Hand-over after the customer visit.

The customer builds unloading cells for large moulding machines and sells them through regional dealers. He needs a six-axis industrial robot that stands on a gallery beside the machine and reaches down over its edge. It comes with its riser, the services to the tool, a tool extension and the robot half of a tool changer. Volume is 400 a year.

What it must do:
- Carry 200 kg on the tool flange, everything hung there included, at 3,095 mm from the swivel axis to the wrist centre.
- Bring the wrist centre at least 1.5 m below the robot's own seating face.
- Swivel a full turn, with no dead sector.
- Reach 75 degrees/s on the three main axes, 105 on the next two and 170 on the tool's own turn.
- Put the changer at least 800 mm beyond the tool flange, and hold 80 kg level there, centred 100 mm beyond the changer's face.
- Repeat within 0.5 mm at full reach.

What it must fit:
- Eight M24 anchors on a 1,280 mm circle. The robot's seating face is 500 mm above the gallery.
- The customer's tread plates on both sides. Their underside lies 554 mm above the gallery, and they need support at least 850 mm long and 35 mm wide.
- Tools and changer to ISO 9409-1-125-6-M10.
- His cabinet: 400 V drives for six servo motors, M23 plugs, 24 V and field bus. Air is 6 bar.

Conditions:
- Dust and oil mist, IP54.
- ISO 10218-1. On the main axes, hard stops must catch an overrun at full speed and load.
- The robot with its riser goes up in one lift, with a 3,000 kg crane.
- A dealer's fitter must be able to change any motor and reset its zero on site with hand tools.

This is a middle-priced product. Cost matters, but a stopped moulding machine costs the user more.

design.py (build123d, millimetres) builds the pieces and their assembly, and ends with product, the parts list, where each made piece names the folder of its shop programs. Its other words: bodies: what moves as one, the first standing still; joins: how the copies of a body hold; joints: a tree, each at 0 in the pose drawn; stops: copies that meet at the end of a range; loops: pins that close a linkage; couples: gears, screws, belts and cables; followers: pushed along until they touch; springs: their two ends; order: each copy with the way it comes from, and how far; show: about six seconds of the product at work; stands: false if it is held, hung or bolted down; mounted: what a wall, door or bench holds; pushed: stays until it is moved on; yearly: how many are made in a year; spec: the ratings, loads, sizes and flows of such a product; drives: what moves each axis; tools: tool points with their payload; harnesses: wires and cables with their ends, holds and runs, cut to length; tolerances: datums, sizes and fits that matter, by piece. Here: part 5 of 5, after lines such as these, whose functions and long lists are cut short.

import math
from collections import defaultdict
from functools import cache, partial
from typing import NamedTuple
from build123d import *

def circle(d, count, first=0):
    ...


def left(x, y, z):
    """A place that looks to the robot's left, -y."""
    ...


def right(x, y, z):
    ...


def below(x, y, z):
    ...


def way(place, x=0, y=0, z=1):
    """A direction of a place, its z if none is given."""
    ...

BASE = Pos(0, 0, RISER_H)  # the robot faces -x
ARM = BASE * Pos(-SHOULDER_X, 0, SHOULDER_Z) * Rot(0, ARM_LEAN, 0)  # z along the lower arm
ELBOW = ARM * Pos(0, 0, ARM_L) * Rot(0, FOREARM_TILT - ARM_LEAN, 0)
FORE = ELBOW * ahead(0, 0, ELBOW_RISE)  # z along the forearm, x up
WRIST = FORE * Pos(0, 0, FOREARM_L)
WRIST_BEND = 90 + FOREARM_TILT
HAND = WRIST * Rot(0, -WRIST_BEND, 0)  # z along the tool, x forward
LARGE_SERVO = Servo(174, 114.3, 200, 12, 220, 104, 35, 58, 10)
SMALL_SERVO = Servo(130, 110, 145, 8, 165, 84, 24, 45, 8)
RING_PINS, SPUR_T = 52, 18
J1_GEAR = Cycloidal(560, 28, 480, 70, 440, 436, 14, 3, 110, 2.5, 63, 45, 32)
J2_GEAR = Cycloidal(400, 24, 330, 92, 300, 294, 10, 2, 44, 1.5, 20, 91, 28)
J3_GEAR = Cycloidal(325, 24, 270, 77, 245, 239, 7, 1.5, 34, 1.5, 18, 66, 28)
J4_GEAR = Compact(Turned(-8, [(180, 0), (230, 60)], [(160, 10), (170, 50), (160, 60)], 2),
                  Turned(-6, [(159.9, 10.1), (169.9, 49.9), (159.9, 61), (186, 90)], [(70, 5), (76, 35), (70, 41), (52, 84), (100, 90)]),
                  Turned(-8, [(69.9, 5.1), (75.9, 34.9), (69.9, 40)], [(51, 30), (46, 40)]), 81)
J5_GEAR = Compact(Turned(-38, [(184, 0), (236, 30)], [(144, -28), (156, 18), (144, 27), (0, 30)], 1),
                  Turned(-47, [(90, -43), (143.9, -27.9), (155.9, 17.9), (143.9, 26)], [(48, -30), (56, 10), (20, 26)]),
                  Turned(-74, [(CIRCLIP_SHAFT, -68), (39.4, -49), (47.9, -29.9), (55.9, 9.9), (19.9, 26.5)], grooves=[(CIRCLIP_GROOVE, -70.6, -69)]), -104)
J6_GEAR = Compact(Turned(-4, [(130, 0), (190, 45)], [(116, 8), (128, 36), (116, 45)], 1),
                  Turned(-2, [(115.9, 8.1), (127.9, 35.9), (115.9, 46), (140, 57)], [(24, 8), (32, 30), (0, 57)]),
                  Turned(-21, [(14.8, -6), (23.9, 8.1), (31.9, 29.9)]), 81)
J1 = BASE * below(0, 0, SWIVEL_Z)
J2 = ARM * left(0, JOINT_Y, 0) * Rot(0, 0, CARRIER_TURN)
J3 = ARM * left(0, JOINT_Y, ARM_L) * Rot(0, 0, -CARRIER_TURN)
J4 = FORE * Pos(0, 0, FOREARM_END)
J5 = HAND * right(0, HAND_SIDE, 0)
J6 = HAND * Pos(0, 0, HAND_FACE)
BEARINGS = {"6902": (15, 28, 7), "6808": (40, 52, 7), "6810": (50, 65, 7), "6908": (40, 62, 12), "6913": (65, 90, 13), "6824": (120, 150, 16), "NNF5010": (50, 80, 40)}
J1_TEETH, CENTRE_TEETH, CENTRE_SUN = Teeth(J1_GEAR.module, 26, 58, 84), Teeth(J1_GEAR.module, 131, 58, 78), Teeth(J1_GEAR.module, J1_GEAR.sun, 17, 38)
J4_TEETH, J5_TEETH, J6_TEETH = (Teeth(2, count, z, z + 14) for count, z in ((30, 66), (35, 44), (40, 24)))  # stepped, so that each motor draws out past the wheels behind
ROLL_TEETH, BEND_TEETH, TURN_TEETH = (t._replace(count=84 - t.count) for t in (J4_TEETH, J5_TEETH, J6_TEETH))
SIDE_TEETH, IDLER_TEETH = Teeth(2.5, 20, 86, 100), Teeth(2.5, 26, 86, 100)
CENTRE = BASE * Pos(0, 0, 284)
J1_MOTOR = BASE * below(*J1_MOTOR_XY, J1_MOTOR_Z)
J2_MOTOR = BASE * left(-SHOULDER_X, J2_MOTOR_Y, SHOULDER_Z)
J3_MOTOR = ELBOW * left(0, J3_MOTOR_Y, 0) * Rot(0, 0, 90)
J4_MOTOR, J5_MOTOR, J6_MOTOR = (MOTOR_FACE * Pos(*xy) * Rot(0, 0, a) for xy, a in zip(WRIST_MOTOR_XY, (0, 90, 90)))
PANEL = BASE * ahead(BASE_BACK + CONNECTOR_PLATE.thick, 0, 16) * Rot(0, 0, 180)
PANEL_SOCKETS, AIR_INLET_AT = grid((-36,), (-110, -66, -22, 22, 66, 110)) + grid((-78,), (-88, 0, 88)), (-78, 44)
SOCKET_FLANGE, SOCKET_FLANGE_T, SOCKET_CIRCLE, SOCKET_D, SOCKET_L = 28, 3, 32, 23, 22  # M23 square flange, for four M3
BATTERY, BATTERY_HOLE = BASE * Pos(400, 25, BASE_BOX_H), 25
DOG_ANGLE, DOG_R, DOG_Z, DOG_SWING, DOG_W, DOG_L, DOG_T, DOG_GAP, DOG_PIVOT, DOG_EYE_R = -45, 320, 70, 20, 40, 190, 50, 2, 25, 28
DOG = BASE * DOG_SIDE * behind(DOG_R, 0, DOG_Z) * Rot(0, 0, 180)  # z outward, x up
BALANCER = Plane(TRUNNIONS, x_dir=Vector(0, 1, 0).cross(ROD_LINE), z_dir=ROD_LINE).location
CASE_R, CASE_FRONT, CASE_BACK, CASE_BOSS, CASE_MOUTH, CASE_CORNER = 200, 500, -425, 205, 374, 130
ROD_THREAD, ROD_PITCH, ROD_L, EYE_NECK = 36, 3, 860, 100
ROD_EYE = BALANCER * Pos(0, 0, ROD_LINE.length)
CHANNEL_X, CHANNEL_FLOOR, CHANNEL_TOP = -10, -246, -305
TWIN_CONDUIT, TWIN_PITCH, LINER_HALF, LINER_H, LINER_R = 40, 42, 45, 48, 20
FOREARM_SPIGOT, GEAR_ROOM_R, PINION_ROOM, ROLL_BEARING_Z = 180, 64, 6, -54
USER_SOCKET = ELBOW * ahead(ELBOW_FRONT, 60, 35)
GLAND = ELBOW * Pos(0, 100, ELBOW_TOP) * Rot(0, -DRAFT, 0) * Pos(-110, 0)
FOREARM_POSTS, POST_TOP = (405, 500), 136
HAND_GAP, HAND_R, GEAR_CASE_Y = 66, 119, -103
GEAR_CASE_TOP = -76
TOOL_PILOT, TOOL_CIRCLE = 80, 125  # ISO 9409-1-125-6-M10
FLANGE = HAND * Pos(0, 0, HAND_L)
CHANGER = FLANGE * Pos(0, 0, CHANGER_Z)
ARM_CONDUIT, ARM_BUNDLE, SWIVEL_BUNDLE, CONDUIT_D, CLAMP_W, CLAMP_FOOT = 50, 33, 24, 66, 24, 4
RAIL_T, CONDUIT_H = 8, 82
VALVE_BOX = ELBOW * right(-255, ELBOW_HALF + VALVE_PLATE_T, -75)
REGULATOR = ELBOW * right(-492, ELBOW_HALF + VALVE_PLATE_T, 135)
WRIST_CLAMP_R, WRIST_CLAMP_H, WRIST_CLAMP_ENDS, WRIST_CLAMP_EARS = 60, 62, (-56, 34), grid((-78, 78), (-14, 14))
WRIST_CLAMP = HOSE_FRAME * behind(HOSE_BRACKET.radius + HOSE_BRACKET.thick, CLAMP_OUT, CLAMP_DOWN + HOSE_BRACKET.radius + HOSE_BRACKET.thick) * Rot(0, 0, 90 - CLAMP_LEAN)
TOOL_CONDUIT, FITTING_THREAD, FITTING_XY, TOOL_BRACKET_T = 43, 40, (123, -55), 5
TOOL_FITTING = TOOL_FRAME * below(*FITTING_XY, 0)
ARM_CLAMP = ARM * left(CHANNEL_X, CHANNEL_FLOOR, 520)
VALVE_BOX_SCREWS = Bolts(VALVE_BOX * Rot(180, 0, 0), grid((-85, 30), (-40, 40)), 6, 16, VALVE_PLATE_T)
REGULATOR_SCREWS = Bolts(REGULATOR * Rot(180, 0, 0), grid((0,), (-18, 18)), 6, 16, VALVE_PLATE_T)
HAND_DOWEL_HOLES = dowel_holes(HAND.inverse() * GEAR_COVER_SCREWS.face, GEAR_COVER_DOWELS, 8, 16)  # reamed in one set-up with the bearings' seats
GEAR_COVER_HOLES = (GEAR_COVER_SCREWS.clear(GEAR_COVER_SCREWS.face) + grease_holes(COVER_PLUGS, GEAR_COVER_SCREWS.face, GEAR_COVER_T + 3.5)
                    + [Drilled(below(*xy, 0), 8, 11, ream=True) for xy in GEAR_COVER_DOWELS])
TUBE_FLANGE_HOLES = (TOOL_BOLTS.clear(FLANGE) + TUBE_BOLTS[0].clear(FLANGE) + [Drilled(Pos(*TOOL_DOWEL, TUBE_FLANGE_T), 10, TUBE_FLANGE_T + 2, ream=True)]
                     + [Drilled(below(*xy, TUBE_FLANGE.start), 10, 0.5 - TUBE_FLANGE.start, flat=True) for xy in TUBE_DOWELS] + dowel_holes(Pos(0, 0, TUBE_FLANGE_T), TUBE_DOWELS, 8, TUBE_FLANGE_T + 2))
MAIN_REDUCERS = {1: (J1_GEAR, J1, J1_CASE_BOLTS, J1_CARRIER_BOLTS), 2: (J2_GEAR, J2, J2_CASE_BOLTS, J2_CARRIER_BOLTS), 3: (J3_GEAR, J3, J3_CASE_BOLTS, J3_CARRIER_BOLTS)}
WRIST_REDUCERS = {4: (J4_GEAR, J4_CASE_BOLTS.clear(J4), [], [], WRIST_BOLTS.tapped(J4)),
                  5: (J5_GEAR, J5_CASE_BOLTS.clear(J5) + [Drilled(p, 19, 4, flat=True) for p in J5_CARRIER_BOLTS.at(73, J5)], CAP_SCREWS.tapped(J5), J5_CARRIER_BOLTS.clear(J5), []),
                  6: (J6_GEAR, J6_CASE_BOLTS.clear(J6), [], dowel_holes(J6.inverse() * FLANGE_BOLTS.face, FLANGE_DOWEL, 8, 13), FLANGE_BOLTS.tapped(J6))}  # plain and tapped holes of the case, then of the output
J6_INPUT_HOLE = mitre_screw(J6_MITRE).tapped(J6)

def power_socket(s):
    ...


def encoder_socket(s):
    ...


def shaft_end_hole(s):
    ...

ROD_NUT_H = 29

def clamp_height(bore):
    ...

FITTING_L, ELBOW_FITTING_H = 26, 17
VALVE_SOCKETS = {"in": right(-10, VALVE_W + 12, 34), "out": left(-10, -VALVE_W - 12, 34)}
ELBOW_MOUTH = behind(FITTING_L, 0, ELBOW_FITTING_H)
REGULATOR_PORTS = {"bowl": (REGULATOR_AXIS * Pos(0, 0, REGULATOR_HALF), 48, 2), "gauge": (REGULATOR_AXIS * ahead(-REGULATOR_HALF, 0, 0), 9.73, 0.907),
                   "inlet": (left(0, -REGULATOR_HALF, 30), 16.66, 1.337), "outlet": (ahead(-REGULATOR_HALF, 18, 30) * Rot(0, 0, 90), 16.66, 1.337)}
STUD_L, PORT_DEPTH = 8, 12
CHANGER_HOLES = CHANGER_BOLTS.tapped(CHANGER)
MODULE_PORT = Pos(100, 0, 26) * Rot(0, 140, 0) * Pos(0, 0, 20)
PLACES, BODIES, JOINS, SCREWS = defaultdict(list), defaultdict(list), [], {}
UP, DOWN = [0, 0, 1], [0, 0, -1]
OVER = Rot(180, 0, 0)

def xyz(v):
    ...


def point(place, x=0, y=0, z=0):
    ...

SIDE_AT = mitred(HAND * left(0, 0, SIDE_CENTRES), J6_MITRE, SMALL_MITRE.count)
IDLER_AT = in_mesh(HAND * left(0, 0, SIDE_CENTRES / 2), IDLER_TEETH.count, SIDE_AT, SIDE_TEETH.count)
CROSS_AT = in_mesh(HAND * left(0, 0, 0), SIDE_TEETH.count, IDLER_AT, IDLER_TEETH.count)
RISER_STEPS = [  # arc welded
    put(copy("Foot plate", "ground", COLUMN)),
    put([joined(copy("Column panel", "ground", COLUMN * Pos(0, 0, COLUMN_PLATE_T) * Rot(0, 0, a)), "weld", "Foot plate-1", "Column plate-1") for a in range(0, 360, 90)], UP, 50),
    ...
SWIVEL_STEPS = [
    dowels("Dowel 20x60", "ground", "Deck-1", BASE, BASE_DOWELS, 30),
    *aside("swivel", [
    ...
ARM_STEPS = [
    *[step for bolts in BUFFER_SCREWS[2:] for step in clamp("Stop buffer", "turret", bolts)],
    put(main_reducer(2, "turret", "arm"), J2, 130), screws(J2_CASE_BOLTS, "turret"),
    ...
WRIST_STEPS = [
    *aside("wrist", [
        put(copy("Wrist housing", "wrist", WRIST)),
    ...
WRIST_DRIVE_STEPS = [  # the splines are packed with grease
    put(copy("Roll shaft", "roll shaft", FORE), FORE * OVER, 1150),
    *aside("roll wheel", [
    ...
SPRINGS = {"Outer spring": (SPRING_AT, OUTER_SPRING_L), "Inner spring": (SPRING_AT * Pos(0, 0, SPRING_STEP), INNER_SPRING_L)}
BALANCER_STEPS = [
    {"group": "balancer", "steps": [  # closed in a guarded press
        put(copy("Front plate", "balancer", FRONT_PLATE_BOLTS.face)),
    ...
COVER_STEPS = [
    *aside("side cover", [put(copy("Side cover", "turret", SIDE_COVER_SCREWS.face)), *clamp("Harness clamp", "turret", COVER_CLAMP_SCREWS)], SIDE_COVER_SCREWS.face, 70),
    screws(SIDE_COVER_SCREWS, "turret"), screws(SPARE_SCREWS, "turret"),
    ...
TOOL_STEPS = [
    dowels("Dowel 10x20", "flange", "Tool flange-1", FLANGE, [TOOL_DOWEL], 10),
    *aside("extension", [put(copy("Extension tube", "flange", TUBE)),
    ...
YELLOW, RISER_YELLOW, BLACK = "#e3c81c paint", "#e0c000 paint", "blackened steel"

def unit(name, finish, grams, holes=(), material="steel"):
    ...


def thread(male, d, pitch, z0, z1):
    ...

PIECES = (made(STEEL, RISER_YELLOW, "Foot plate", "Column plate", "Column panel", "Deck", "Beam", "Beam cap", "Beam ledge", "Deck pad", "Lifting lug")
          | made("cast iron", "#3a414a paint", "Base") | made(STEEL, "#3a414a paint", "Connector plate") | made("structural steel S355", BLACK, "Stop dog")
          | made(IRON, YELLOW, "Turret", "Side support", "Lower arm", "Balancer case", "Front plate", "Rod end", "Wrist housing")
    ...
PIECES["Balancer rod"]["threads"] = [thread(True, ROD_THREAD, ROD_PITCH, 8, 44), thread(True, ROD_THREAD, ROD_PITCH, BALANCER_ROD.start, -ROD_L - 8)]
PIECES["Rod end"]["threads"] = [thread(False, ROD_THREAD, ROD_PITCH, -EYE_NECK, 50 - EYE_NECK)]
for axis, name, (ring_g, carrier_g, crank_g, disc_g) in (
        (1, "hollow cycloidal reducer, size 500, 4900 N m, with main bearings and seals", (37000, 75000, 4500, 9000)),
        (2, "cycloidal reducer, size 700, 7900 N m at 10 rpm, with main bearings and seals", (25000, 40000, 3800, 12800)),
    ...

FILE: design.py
for axis, name, (case_g, output_g, input_g) in ((4, "hollow cycloidal reducer 81:1, 1400 N m, sealed", (10000, 12000, 500)),
                                                (5, "cycloidal reducer 104:1, 1400 N m, sealed", (8000, 8000, 1200)),
                                                (6, "cycloidal reducer 81:1, 750 N m, sealed", (5200, 5200, 200))):
    PIECES |= {f"J{axis} reducer case": unit(name, BLACK, case_g, WRIST_REDUCERS[axis][2]), f"J{axis} reducer output": unit(name, BLACK, output_g, WRIST_REDUCERS[axis][4]),
               f"J{axis} reducer input": unit(name, "steel", input_g, J6_INPUT_HOLE if axis == 6 else ())}
LARGE_MOTOR = "AC servo motor 400 V 5.5 kW, 40 N m, 4000 rpm, with brake, thermal protector and absolute encoder"
WRIST_MOTOR = "AC servo motor 400 V 2.5 kW, 12 N m, 3000 rpm, with brake, thermal protector and absolute encoder"
for kind, name, servo, (frame_g, rotor_g, brake_g, cap_g) in (("Large", LARGE_MOTOR, LARGE_SERVO, (25000, 6500, 2400, 600)), ("Wrist", WRIST_MOTOR, SMALL_SERVO, (9000, 1800, 1000, 300))):
    PIECES |= {f"{kind} motor frame": unit(name, "black paint", frame_g), f"{kind} motor rotor": unit(name, "steel", rotor_g, shaft_end_hole(servo)),
               f"{kind} motor brake": unit(name, "zinc steel", brake_g), f"{kind} motor encoder": unit(name, "#d3261c plastic", cap_g, material="PBT-GF30")}
for size, grams in (("6902", 8), ("6808", 17), ("6810", 26), ("6908", 55), ("6913", 105), ("6824", 290), ("NNF5010", 380)):
    name = "{} bearing {}, {} x {} x {}, clearance C3".format({"NNF5010": "sealed double-row roller", "6824": "ball"}.get(size, "sealed ball"), size, *BEARINGS[size])
    PIECES |= {f"Bearing {size} {ring} ring": unit(name, "steel", grams) for ring in ("inner", "outer")}
TOOL_CHANGER, DRESS_RETRACTOR = "robot tool changer, master side, 200 kg, with signal and air modules", "dress pack spring retractor for conduit 70, stroke 400"
VALVE_TERMINAL, FILTER_REGULATOR = "valve terminal 24 V, five valves, with field bus node and push-in fittings", "filter regulator G3/8, 0.5 to 10 bar, with metal bowl, gauge and push-in fittings"
PIECES |= {
    "Large mitre gear": unit("mitre gear, module 2.5, 32 teeth, hardened and lapped, hexagon bore 36", "steel", 320),
    "Small mitre gear": unit("mitre gear, module 2.5, 18 teeth, hardened and lapped, hexagon bore 13", "steel", 90),
    "Pipe seal": unit("rotary shaft seal 100 x 120 x 12, type A, nbr", "black rubber", 55, material="rubber NBR"),
    "Shaft seal": unit("rotary shaft seal 15 x 24 x 7, type A, nbr", "black rubber", 3, material="rubber NBR"),
    "Hand seal": unit("rotary shaft seal 45 x 52 x 4 for needle bearings, nbr", "black rubber", 3, material="rubber NBR"),
    "Needle bearing": unit("drawn cup needle bearing HK4512, 45 x 52 x 12", "steel", 33),
    "Dowel 16x40": unit("hardened dowel pin 16 m6 x 40, steel, ISO 8734", "steel", 62),
    "Rod wiper": unit("rod wiper 50 x 60 x 7, steel cased, nbr", "black rubber", 18, material="rubber NBR"),
    "Guide bush": unit("wrapped composite bush 50 x 55 x 40", "tin-plated steel", 124, material="mild steel strip with sintered bronze and PTFE lining"),
    "Circlip": unit("shaft circlip DIN 471 35 x 1.5, groove 33 x 1.6", BLACK, 4, material="spring steel") | {"flexible": True},
    "Roll circlip": unit("shaft circlip DIN 471 65 x 2.5, groove 62 x 2.65", BLACK, 18, material="spring steel") | {"flexible": True},
    "Small wave spring": unit("wave spring washer for bearing 6902, 27.6 x 23 x 0.5, 100 N", "steel", 0.7, material="spring steel") | {"flexible": True},  # 2.6 high when free
    "Large wave spring": unit("wave spring washer for bearing 6824, 149 x 136 x 0.8, 200 N", "steel", 18, material="spring steel") | {"flexible": True},  # 9 high when free
    "Mitre washer": unit("heavy washer DIN 6340 M6, 17 x 3, hardened steel", BLACK, 4.6), "Washer M12": {"bought": "ISO7089 M12", "finish": BLACK},
    **{f"Dowel {size}": {"bought": f"ISO2338 {size}"} for size in ("6x30", "8x24", "10x20", "12x30", "20x60")},
    "Grease plug": {"bought": "ISO4026 M10x10", "finish": BLACK}, "Rod lock screw": {"bought": "ISO4026 M10x16", "finish": BLACK},
    "Large motor seal": {"bought": "ORING 114x2"}, "Wrist motor seal": {"bought": "ORING 110x2"}, "Pipe O ring": {"bought": "ORING 109x5.3"},
    "Rod nut": unit("self-locking hexagon nut M36x3", BLACK, 370) | {"threads": [thread(False, ROD_THREAD, ROD_PITCH, 0, ROD_NUT_H)]},
    "Grease nipple": unit("grease nipple M10, straight", "zinc steel", 9) | {"threads": [thread(True, 10, 1.5, 0, -7)]},
    "Swivel buffer": unit("urethane stop block 90 x 40 x 24 on a steel core", "black rubber", 300),
    "Blanking plug": unit("blanking plug M16x1.5", "black plastic", 4, material="PA6") | {"threads": [thread(True, 16, 1.5, 0, -8)]},
    **{f"{name} clamp": unit(f"lined cable saddle clamp {bore}", finish, grams)
       for name, bore, finish, grams in (("Harness", ARM_CONDUIT, YELLOW, 150), ("Anchor", CONDUIT_D, "zinc steel", 200), ("Bundle", ARM_BUNDLE, "zinc steel", 100), ("Small", SWIVEL_BUNDLE, "zinc steel", 70))},
    "Wrist clamp": unit("dress pack clamp 70 with ball sleeve and reducer", "#2a3048 plastic", 650, material="PA6-GF30"),
    "Conduit fitting": unit("swivel fitting for conduit 32, M40x1.5", "black plastic", 45, material="PA6") | {"threads": [thread(True, FITTING_THREAD, 1.5, 0, -13)]},
    "Fitting nut": unit("thin hexagon nut M40x1.5", "nickel", 28, material="brass") | {"threads": [thread(False, FITTING_THREAD, 1.5, 0, 6)]},
    "Bridge liner": unit("split twin clamp liner 2 x 40, 90 x 48", "black rubber", 90, material="rubber NBR"),
    "Slide ring": unit("conduit slide ring 70 on a foot", "white plastic", 200, material="acetal (POM)"),
    "Panel socket": unit("circular panel feed-through M23, square flange 28 with gasket", "nickel", 70, material="brass"),
    "User socket": unit("circular panel socket M23, square flange 28 with gasket", "nickel", 40, material="brass"),
    "Air inlet": unit("bulkhead hose fitting M16x1.5", "brass", 45, material="brass") | {"threads": [thread(True, 16, 1.5, 0, -22)]},
    "Air inlet nut": unit("thin hexagon nut M16x1.5", "brass", 9, material="brass") | {"threads": [thread(False, 16, 1.5, 0, 6)]},
    "Cable gland": unit("cable gland M16x1.5 for cables 5 to 9", "nickel", 22, material="brass") | {"threads": [thread(True, 16, 1.5, 0, -8)]},
    "Battery box": unit("battery box with four alkaline D cells and a 1 A fuse, 6 V", "black plastic", 700, material="ABS"),
    "Retractor": unit(DRESS_RETRACTOR, "#6d7480 paint", 2500, material="aluminium"), "Retractor bell": unit(DRESS_RETRACTOR, "#1b2266 plastic", 300, material="PA6"),
    "Valve box": unit(VALVE_TERMINAL, "#1c2740 paint", 2900, VALVE_BOX_SCREWS.tapped(VALVE_BOX), "aluminium"), "Valve fitting": unit(VALVE_TERMINAL, "nickel", 40, material="brass"),
    "Regulator": unit(FILTER_REGULATOR, "#1c2f55 paint", 900, REGULATOR_SCREWS.tapped(REGULATOR), "aluminium"), "Regulator bowl": unit(FILTER_REGULATOR, "aluminium", 180, material="aluminium"),
    **{f"Regulator {part}": unit(FILTER_REGULATOR, "nickel", grams, material="brass") for part, grams in (("gauge", 70), ("inlet", 40), ("outlet", 50))},
    "Tool changer": unit(TOOL_CHANGER, "#c8801e paint", 6000, CHANGER_HOLES, "aluminium"), "Changer lock": unit(TOOL_CHANGER, "#8e1020 paint", 2000),
    "Changer module": unit(TOOL_CHANGER, "black plastic", 350, material="PA6-GF30"), "Changer port": unit(TOOL_CHANGER, "nickel", 25, material="brass"),
    "Changer elbow": unit(TOOL_CHANGER, "nickel", 50, material="brass")}
for part, (place, d, pitch) in REGULATOR_PORTS.items():
    PIECES[f"Regulator {part}"]["threads"] = [thread(True, d, pitch, 0, -STUD_L)]
    PIECES["Regulator"]["threads"].append({"male": False, "d": d, "pitch": pitch, "from": point(place), "to": point(place, z=-PORT_DEPTH)})

JOINTS, COUPLES = [], []


def hinge(name, on, moves, place, *limits):
    JOINTS.append({"name": name, "type": "hinge", "on": on, "moves": moves, "at": point(place), "axis": xyz(way(place))} | ({"range": list(limits)} if limits else {}))


def geared(body, on, place, drive, ratio, own, mate, one_unit=False, limits=()):
    """A turning body of a drive train, and the joint that it follows."""
    hinge(body, on, body, place, *limits)
    COUPLES.append({"follows": body, "drive": drive, "ratio": ratio, "between": [own, mate]} | ({"unit": True} if one_unit else {}))


# The controller's ranges; the buffers of J1 to J3 are met just beyond them
hinge("J1", "ground", "turret", J1 * OVER, -180, 180)
hinge("J2", "turret", "arm", J2, -2, 183)
hinge("J3", "arm", "elbow", J3 * OVER, -46, 169)
hinge("J4", "elbow", "wrist", J4 * Pos(0, 0, 30), -360, 360)
hinge("J5", "wrist", "hand", J5, WRIST_BEND - 125, WRIST_BEND + 125)
hinge("J6", "hand", "flange", J6 * Pos(0, 0, 20), -360, 360)
hinge("dog", "ground", "dog", DOG * Pos(0, 0, DOG_GAP + DOG_T / 2), 0, 2 * DOG_SWING)
hinge("balancer", "turret", "balancer", BALANCER * right(0, 0, 0), -3, 18)
JOINTS.append({"name": "rod", "type": "slide", "on": "balancer", "moves": "rod", "at": point(BALANCER, z=CASE_FRONT - 50), "axis": xyz(way(BALANCER)), "range": [-1, 461]})

for axis, carrier_body in ((1, "ground"), (2, "arm"), (3, "arm")):
    g, place = MAIN_REDUCERS[axis][:2]
    j, ring_turns = f"J{axis}", axis != 2  # J1 and J3 turn the pin ring, J2 the carrier
    for k, xy in enumerate(circle(2 * g.cranks, 3), 1):
        drive, ratio, mate = (f"{j} disc 1", -1, f"{j} lobed disc-1") if ring_turns else (j, -RING_PINS, f"{j} carrier-1")
        geared(f"{j} crank {k}", carrier_body, place * Pos(*xy, g.middle), drive, ratio, f"{j} crank-{k}", mate, True)
    for k, s in ((1, 1), (2, -1)):
        drive, ratio, mate = (j, RING_PINS, f"{j} pin ring-1") if ring_turns else (f"{j} crank 1", -1, f"{j} crank-1")
        geared(f"{j} disc {k}", f"{j} crank 1", place * Pos(g.cranks, s * g.throw, g.middle + s * g.disc_t / 2), drive, ratio, f"{j} lobed disc-{k}", mate, True,
               [RING_PINS * end for end in JOINTS[axis - 1]["range"]])
geared("centre gear", "turret", CENTRE * Pos(0, 0, 88), "J1", -J1_GEAR.ratio, "Centre gear-1", "J1 crank-1")
geared("J1 rotor", "turret", J1_MOTOR * OVER, "centre gear", -CENTRE_TEETH.count / J1_TEETH.count, "J1 pinion-1", "Centre wheel-1")
geared("J2 rotor", "turret", J2_MOTOR, "J2", J2_GEAR.ratio, "J2 pinion-1", "J2 crank-1")
geared("J3 rotor", "elbow", J3_MOTOR, "J3", J3_GEAR.ratio, "J3 pinion-1", "J3 crank-1")

# The wrist axes are coupled: the controller turns the J5 motor also with J4, and the J6 motor with J4 and J5.
# The two mitre pairs in the wrist are so differentials. Their couples give each its own axis's share, with the other axes at rest
ROLL_STAGE, BEND_STAGE, TURN_STAGE = -ROLL_TEETH.count / J4_TEETH.count, -BEND_TEETH.count / J5_TEETH.count, -TURN_TEETH.count / J6_TEETH.count

geared("roll shaft", "elbow", FORE * Pos(0, 0, ROLL_BEARING_Z + 6), "J4", J4_GEAR.ratio, "J4 reducer input-1", "J4 reducer output-1", True)
geared("J4 rotor", "elbow", J4_MOTOR, "roll shaft", ROLL_STAGE, "J4 pinion-1", "Roll wheel-1")
geared("J5 input", "wrist", J5, "J5", J5_GEAR.ratio, "J5 reducer input-1", "J5 reducer case-1", True)
geared("bend shaft", "elbow", WRIST * Pos(0, 0, -68), "J5 input", 1, "Large mitre gear-1", "Large mitre gear-2")
geared("J5 rotor", "elbow", J5_MOTOR, "bend shaft", BEND_STAGE, "J5 pinion-1", "Bend wheel-1")
geared("J6 input", "hand", J6 * Pos(0, 0, 20), "J6", J6_GEAR.ratio, "J6 reducer input-1", "J6 reducer output-1", True)
geared("side shaft", "hand", SIDE_AT * below(0, 0, 75), "J6 input", 1, "Small mitre gear-1", "Small mitre gear-4")
geared("idler", "hand", IDLER_AT * below(0, 0, 88), "side shaft", -SIDE_TEETH.count / IDLER_TEETH.count, "Idler-1", "Cross shaft-1")
geared("cross shaft", "hand", CROSS_AT * below(0, 0, 100), "idler", -IDLER_TEETH.count / SIDE_TEETH.count, "Cross shaft-2", "Idler-1")
geared("turn shaft", "elbow", WRIST * Pos(0, 0, -38), "cross shaft", -1, "Small mitre gear-2", "Small mitre gear-3")
geared("J6 rotor", "elbow", J6_MOTOR, "turn shaft", TURN_STAGE, "J6 pinion-1", "Turn wheel-1")

# The controller stands in its own cabinet; its cables plug into the panel at the back of the base.
#   400 V, three phases from the six-axis servo amplifier: at stall, J1 to J3 18 A each and J4 to J6 7 A each; each motor has its own sheathed, screened cable (U, V, W, PE) and 28 A socket
#   90 V from the amplifier's brake output: 0.5 A to each spring-applied brake, by the same cables (BK+, BK-)
#   5 V from the axis card: 0.2 A to each absolute encoder, with its serial pair, by the screened cables
#   6 V from the battery box: a pair of leads for each encoder keeps its count while the cabinet is off or unplugged
#   24 V, 2 A from the I/O supply, and the field bus: by the user socket to the valve box, and on to the tool changer
#   Air, 6 bar: from the inlet on the panel through the filter regulator to the valve box, and by two hoses to the lock and release ports of the tool changer
# The stop buttons on cabinet and pendant open the amplifier's contactors, and all six brakes close.
def plug(on, by, place, **more):
    return {"on": on, "by": by, "at": point(place), "out": xyz(way(place))} | more


def at_panel(k, pins):
    return plug(f"Panel socket-{k}", f"M23 {pins}", PANEL * Pos(*PANEL_SOCKETS[k - 1], SOCKET_L), keyed=f"insert turned to position {k}", after="Air inlet nut-1")


def at_motor(axis):
    kind, servo, k = ("Large", LARGE_SERVO, axis) if axis <= 3 else ("Wrist", SMALL_SERVO, axis - 3)
    place = PLACES[f"{kind} motor frame"][k - 1]
    return {f"M{axis}": plug(f"{kind} motor frame-{k}", "M23 6", place * power_socket(servo), keyed=f"label M{axis}"),
            f"P{axis}": plug(f"{kind} motor encoder-{k}", "M17 5", place * encoder_socket(servo), keyed=f"label P{axis}")}


def held(piece, k, bore):
    place = PLACES[piece][k - 1]
    return {"by": f"{piece}-{k}", "at": point(place, z=clamp_height(bore)), "along": xyz(way(place, 0, 1, 0))}


def bridged(k, side):
    place = PLACES["Bridge liner"][k - 1]
    return {"by": f"Bridge liner-{k}", "at": point(place, side * TWIN_PITCH / 2, 0, LINER_H / 2), "along": xyz(way(place, 0, 1, 0))}


def motor_cable(axis):
    """The plugs' glands seal and grip its sheath, and earth its screen. The M23 power insert is 5 + PE: its third contact is the leading earth."""
    size, d, amps = (4, 13, 18) if axis <= 3 else (1.5, 9.6, 7)
    cores = [(f"J{axis} U", size, "brown", amps), (f"J{axis} V", size, "black", amps), ("PE", size, "green-yellow", 0),
             (f"J{axis} BK+", 0.75, "red", 0.5), (f"J{axis} BK-", 0.75, "white", 0.5), (f"J{axis} W", size, "grey", amps)]
    return {"kind": f"4x{size} + 2x0.75 screened robot cable, PTFE cores, PUR sheath, 600 V", "d": d, "from": f"RM{axis}", "to": f"M{axis}",
            "cores": [[net, str(pin), str(pin), f"{colour} {mm2} mm2", a] for pin, (net, mm2, colour, a) in enumerate(cores, 1)]}


def encoder_cable(axis, socket, slot):
    cores = [("0V", "black", 0.2), ("+6V", "orange", 0.01), (f"J{axis} REQ", "white", 0.02), (f"J{axis} XREQ", "blue", 0.02)]
    return {"kind": "5x0.25 screened robot cable, twisted pairs", "d": 5.7, "from": socket, "to": f"P{axis}",
            "cores": [[net, str(4 * slot + k), str(k), colour, a] for k, (net, colour, a) in enumerate(cores, 1)] + [["+5V", str(17 + slot // 2), "5", "red", 0.2]]}


def battery_wires(socket, encoders):
    return [[net, f"battery.{2 * k + pin}", f"{socket}.{4 * k + pin}", f"AWG22 {colour}", 0.01] for k in range(encoders) for pin, net, colour in ((1, "0V", "black"), (2, "+6V", "red"))]


def bus_cable(start, end, size=0.75, d=6.9):
    """Pins and colours as IEC 61076-2-101 has them for M12."""
    cores = [("+24V", "brown", 2), ("BUS H", "white", 0.05), ("GND", "blue", 2), ("BUS L", "black", 0.05)]
    return {"kind": f"4x{size} screened robot cable", "d": d, "from": start, "to": end, "cores": [[net, str(k), str(k), colour, a] for k, (net, colour, a) in enumerate(cores, 1)]}


def hose(start, end, d=12, bore=8):
    return {"kind": f"black PU hose {d}x{bore}", "d": d, "from": start, "to": end}


def braided(*via):
    return {"via": list(via), "cover": "braid"}


def led(place, *points):
    return [point(place, *p) for p in points]


def at_fitting(piece, k=1, mouth=Pos(0, 0, FITTING_L)):
    return plug(f"{piece}-{k}", "fitting", PLACES[piece][k - 1] * mouth)


def at_valves(socket):
    return plug("Valve box-1", "M12 4", VALVE_BOX * VALVE_SOCKETS[socket])


# The battery's leads are passed through the base and then soldered to its tags. They and both harnesses let the panel stand 250 out, where its clamps are reached.
# The harnesses hang loose from the mast, along J1's axis in the lined pipe, into a slack turn in the base that rolls with them: 140 degrees a metre.
# The cables are of the torsion grade for 360 degrees a metre, so that even the 680 on the axis alone bear J1's half turn.
SWIVEL_HARNESS = {
    "name": "Swivel", "after": "Large motor frame-2",
    "ends": {"RM1": at_panel(1, 6), "RM2": at_panel(2, 6), "RP1": at_panel(7, 19), **at_motor(1), **at_motor(2), "battery": plug("Battery box-1", "solder", BATTERY * below(4, 0, 0), row=[0, 1, 0], pitch=2.5, fitted_in_place=True)},
    "holds": {"base": held("Small clamp", 4, SWIVEL_BUNDLE), "mast": held("Small clamp", 1, SWIVEL_BUNDLE)},
    "runs": [["RM1", 152, "base"], ["RM2", 149, "base"], ["RP1", 165, "base"], braided("battery", 380, *led(BASE, (380, 35, 128), (250, 60, 125), (260, 90, 105)), "RP1"),
             braided("base", 1280, *led(BASE, (110, 115, 30), (-15, 170, 30), (-115, 120, 40), (-90, 35, 75), (-14, 20, 180), (-22, 14, 400)), "mast"),
             braided("mast", 730, *led(BASE, (-35, 10, 900), (90, 120, 890), (215, 180, 700)), "M1"), ["mast", 650, *led(BASE, (-40, 15, 895), (60, 130, 870), (175, 180, 730)), "P1"],
             braided("mast", 810, *led(BASE, (-75, -5, 890), (-200, 90, 850), (-370, 225, 660)), "M2"), ["mast", 880, *led(BASE, (-75, 0, 895), (-200, 110, 860), (-380, 280, 670)), "P2"]],
    "wires": battery_wires("RP1", 2),
    "cables": [encoder_cable(axis, "RP1", axis - 1) for axis in (1, 2)] + [motor_cable(1), motor_cable(2)]}
ARM_HARNESS = {
    "name": "Arm", "after": "Cable gland-1",
    "ends": {"RM3": at_panel(4, 6), "RM4": at_panel(3, 6), "RM5": at_panel(5, 6), "RM6": at_panel(6, 6), "RP2": at_panel(8, 19), "AS": at_panel(9, 6),
             **at_motor(3), **at_motor(4), **at_motor(5), **at_motor(6),
             "battery": plug("Battery box-1", "solder", BATTERY * below(-4, 0, 0), row=[0, 1, 0], pitch=2.5, fitted_in_place=True), "air in": plug("Air inlet-1", "fitting", PANEL * Pos(*AIR_INLET_AT, 22)),
             "air": at_fitting("Regulator inlet") | {"after": "@valve unit"}, "user": plug("User socket-1", "solder", USER_SOCKET * below(0, 0, -3), fitted_in_place=True)},
    "holds": {"cover": held("Harness clamp", 1, ARM_CONDUIT), "arm foot": held("Harness clamp", 2, ARM_CONDUIT), "fork": {"at": point(ARM_CLAMP, 0, 70, clamp_height(ARM_CONDUIT)), "along": xyz(way(ARM))},
              "power head": bridged(1, 1), "power elbow": bridged(2, 1), "motors": held("Small clamp", 2, SWIVEL_BUNDLE),
              "signal head": bridged(1, -1), "signal elbow": bridged(2, -1), "signals": held("Small clamp", 3, SWIVEL_BUNDLE)}
    | {name: held("Bundle clamp", k, ARM_BUNDLE) for k, name in enumerate(("mast", "hub", "tray", "base"), 1)}
    | {"gland": {"by": "Cable gland-1", "at": point(GLAND, z=10), "along": xyz(way(GLAND))}},
    "runs": [["RM3", 149, "base"], ["RM4", 165, "base"], ["RM5", 150, "base"], ["RM6", 165, "base"], ["RP2", 170, "base"], ["AS", 170, "base"], ["air in", 245, "base"],
             braided("battery", 380, *led(BASE, (375, 15, 128), (245, -20, 125), (255, 5, 105)), "RP2"),
             braided("base", 1300, *led(BASE, (115, -95, 32), (0, -170, 32), (-105, -130, 42), (-80, -40, 75), (4, -14, 180), (14, -12, 400)), "mast",
                     895, *led(BASE, (22, 15, 925), (80, 85, 925), (112, 115, 800), (115, 105, 580), (105, 35, 465), (94, -55, 425)), "hub", 305, "tray",
                     830, *led(BASE, (-190, -410, 395), (-200, -490, 470), (-70, -505, 490), (-5, -505, 570), (-70, -505, 650)), "cover"),
             {"via": ["cover", 1130, *led(BASE, (-450, -500, 620), (-580, -450, 595), (-660, -400, 630), (-632, -350, 745)), point(ARM, CHANNEL_X, -326, 340), "arm foot", 70, "fork"], "cover": "grey conduit 38"},
             {"via": ["fork", 362, point(ARM, 14, -280, 740), "power head", 760, *led(ELBOW, (35, -335, -10), (105, -325, 130), (95, -295, 260), (10, -240, 345)), "power elbow"], "cover": "grey conduit 30"},
             {"via": ["fork", 368, point(ARM, -30, -280, 740), "signal head", 705, *led(ELBOW, (-5, -335, 5), (62, -325, 130), (55, -295, 245), (-20, -240, 325)), "signal elbow"], "cover": "grey conduit 30"},
             braided("power elbow", 220, *led(ELBOW, (-88, -25, 372), (-45, 20, 370)), "motors"), braided("signal elbow", 315, *led(ELBOW, (-132, -5, 372), (-70, 76, 370)), "signals"),
             braided("motors", 495, *led(ELBOW, (130, 15, 372), (175, -60, 400), (190, -100, 490), (250, -80, 510)), "M4"), ["signals", 585, *led(ELBOW, (200, 55, 365), (300, -10, 375), (370, -60, 420), (345, -70, 470)), "P4"],
             braided("motors", 485, *led(ELBOW, (130, 60, 380), (175, 190, 345), (220, 275, 290)), "M5"), ["signals", 465, *led(ELBOW, (200, 120, 355), (300, 200, 335), (325, 240, 295)), "P5"],
             braided("motors", 620, *led(ELBOW, (125, 70, 385), (150, 190, 310), (205, 275, 185)), "M6"), ["signals", 585, *led(ELBOW, (170, 150, 340), (225, 215, 230), (300, 250, 165)), "P6"],
             braided("motors", 510, *led(ELBOW, (110, 80, 390), (100, 210, 360), (20, 237, 290)), "M3"), ["signals", 525, *led(ELBOW, (115, 130, 365), (110, 260, 320), (10, 292, 240)), "P3"],
             ["signals", 820, *led(ELBOW, (95, 135, 368), (40, 195, 350), (-200, 185, 305), (-440, 175, 300)), "air"],
             ["signals", 410, *led(ELBOW, (80, 115, 400), (20, 140, 465), (-95, 110, 450)), "gland", 430, *led(ELBOW, (-115, 92, 200), (-166, 85, 80), (-168, 66, 38)), "user"]],
    "wires": battery_wires("RP2", 4),
    "cables": [*[encoder_cable(axis, "RP2", axis - 3) for axis in (3, 4, 5, 6)], *map(motor_cable, (3, 4, 5, 6)), bus_cable("AS", "user"), hose("air in", "air")]}
VALVE_HARNESS = {
    "name": "Valves", "ends": {"user": plug("User socket-1", "M23 6", USER_SOCKET * Pos(0, 0, SOCKET_L)), "valves": at_valves("in") | {"exit": xyz(way(ELBOW, -1, 0, 0))}},
    "runs": [{"via": ["user", 820, *led(ELBOW, (-430, 60, 45), (-555, 75, 5), (-605, 110, -90), (-550, 150, -185), (-430, 170, -195)), "valves"], "cover": "conduit 12"}],
    "cables": [bus_cable("user", "valves")]}
VALVE_AIR = {
    "name": "Valve air", "ends": {"regulator": at_fitting("Regulator outlet", mouth=ELBOW_MOUTH), "valves": at_fitting("Valve fitting")},
    "runs": [["regulator", 325, *led(ELBOW, (-535, 171, -20), (-480, 172, -105)), "valves"]],
    "cables": [hose("regulator", "valves")]}
# J4 and J5 wind the thick conduit round the wrist and draw it through the retractor, out of a loop behind the elbow
# J6 winds the thin conduit's bow round the extension
DRESS_PACK = {
    "name": "Dress pack",
    "ends": {"lock": at_fitting("Valve fitting", 2), "release": at_fitting("Valve fitting", 3), "bus": at_valves("out"),
             "tool lock": at_fitting("Changer elbow", 1, ELBOW_MOUTH), "tool release": at_fitting("Changer elbow", 2, ELBOW_MOUTH),
             "tool bus": plug("Changer module-1", "M12 4", PLACES["Changer module"][0] * MODULE_PORT)},
    "holds": {"valves": {"at": point(ELBOW, -300, 185, 170), "along": xyz(way(ELBOW))}, "anchor": held("Anchor clamp", 1, CONDUIT_D),
              "tool": {"by": "Conduit fitting-1", "at": point(TOOL_FITTING, z=20), "along": xyz(way(TOOL_FITTING))},
              "wrist": {"by": "Wrist clamp-1", "at": point(WRIST_CLAMP, z=WRIST_CLAMP_H), "along": xyz(way(WRIST_CLAMP, 0, 1, 0))}},
    "runs": [*[[end, length, "valves"] for end, length in (("lock", 174), ("release", 169), ("bus", 148))],
             braided("valves", 380, *led(ELBOW, (-300, 260, 320), (-250, 365, 385)), "anchor"),
             {"via": ["anchor", 3150, *led(ELBOW, (173, 380, 395), (315, 323, 405), (365, 190, 423), (315, 57, 442), (173, 0, 451)),
                      *led(FORE, *[(POST_TOP + RAIL_T + CONDUIT_H, 0, z) for z in (130, 555)], (240, 0, 960), (200, -50, 1250), (60, -130, 1450)), point(WRIST_CLAMP, 0, -150, WRIST_CLAMP_H), "wrist"], "cover": "dark blue conduit 50"},
             {"via": ["wrist", 1340, *led(HAND, (440, -310, 510), (585, -385, 690), (630, -420, 795), (605, -430, 890), (505, -415, 945), (290, -300, 925), (110, -155, 970)), "tool"], "cover": "blue conduit 32"},
             ["tool", 225, *led(CHANGER, (95, -90, 18), (120, -40, 0), (118, 10, -5)), "tool lock"], ["tool", 200, *led(CHANGER, (55, -115, 18), (0, -122, 5), (-45, -110, 5)), "tool release"],
             {"via": ["tool", 540, *led(CHANGER, (105, -135, 15), (160, -180, -10), (240, -165, -40), (275, -90, -70), (240, -10, -80)), "tool bus"], "cover": "yellow sleeve"}],
    "cables": [hose("lock", "tool lock", 6, 4), hose("release", "tool release", 6, 4), bus_cable("bus", "tool bus", 0.5, 6)]}
HARNESSES = [SWIVEL_HARNESS, ARM_HARNESS, VALVE_HARNESS, VALVE_AIR, DRESS_PACK]


def close_dowels(datum, holes, d):
    """The reamed holes of this size lie within a zone 0.02 across."""
    return {"datums": [datum], "features": [{"at": point(h.place, z=-5), "d": d, "position": 0.02} for h in holes if h.ream and h.d == d]}


product = {
    "name": "Six-axis rack-mounted robot, 200 kg",
    "yearly": 400,
    "pieces": PIECES,
    "bodies": dict(BODIES),
    "joins": JOINS,
    "joints": JOINTS,
    "couples": COUPLES,
    "loops": [{"between": ["rod", "arm"], "at": point(ROD_EYE), "axis": [0, 1, 0]}],
    "springs": [{"copy": f"{name}-1", "from": ["rod", point(place)], "to": ["balancer", point(place, z=length)]} for name, (place, length) in SPRINGS.items()],
    "followers": [{"joint": "dog", "between": ["Stop dog-1", "Turret-1"], "pushed": True}],
    "stops": [{"joint": "dog", "at": at, "between": ["Stop dog-1", f"Dog buffer-{k}"]} for k, at in ((1, 0), (2, 2 * DOG_SWING))],
    # With 200 kg of tool and work, J2 holds 6,200 N m at full reach after the balancer's 4,450, and 7,600 at worst; J3 holds under 4,800.
    # The rated torques hold from standstill to about a third of the top speeds, which are reached for a second or so, within the motors' intermittent zone.
    "drives": [{"joint": f"J{axis}", "by": [f"{kind} motor frame-{k}", f"{kind} motor rotor-{k}"], "rated": rated, "peak": peak, "speed": speed, "brake": True} | also
               for axis, kind, k, rated, peak, speed, also in (
                   (1, "Large", 1, 4900, 12250, 90, {}), (2, "Large", 2, 7900, 17500, 85, {}), (3, "Large", 3, 5500, 12250, 95, {}),
                   (4, "Wrist", 1, 1400, 3500, 120, {}), (5, "Wrist", 2, 1380, 3400, 120, {"with": "J4"}), (6, "Wrist", 3, 750, 1870, 190, {"with": "J5"}))],
    "tools": [{"on": "Tool flange-1", "at": point(FLANGE), "payload_kg": 200}],
    "harnesses": HARNESSES,
    # Each pair is put together for its dowel holes to be finish-reamed, and is then marked and kept as a pair.
    # Dowel holes that are blind, or that meet a bought unit, are held close instead
    "tolerances": {"together": [["Extension tube", "Tube flange"], ["Turret", "Side support"], ["Elbow housing", "Motor plate"], ["Centre gear", "Centre wheel"]],
                   "Hand housing": close_dowels(point(left(0, GEAR_CASE_Y, GEAR_CASE_TOP + 10)), HAND_DOWEL_HOLES, 8), "Gear cover": close_dowels([0, GEAR_CASE_TOP + 10, 0], GEAR_COVER_HOLES, 8),
                   "Tube flange": close_dowels([0, -TOOL_CIRCLE / 2, 0], TUBE_FLANGE_HOLES, 10)},
    "order": RISER_STEPS + SWIVEL_STEPS + ARM_STEPS + WRIST_STEPS + WRIST_DRIVE_STEPS + BALANCER_STEPS + COVER_STEPS + TOOL_STEPS,
    "show": [{"move": {"J1": -35, "J2": 75, "J3": 55, "J5": 20}, "seconds": 1.5},
             {"move": {"J2": 92, "J3": 72, "J5": 20, "J6": 90}, "seconds": 1},
             {"move": {"J1": 60, "J2": 45, "J3": 45, "J4": 90, "J5": 30, "J6": -90}, "seconds": 1.5},
             {"move": {"J1": 150, "J2": 70, "J3": 50, "J4": 0, "J5": 20, "J6": 0}, "seconds": 1.3},
             {"move": {"J1": 0, "J2": 0, "J3": 0, "J5": 0}, "seconds": 1.8}],
    "stands": False,
    "mounted": ["Foot plate-1"],
    "spec": {"grams": 2430000, "ip": 54, "loads": [{"on": "Tool flange-1", "newtons": 1962, "way": DOWN, "at": point(FLANGE)}]},
}
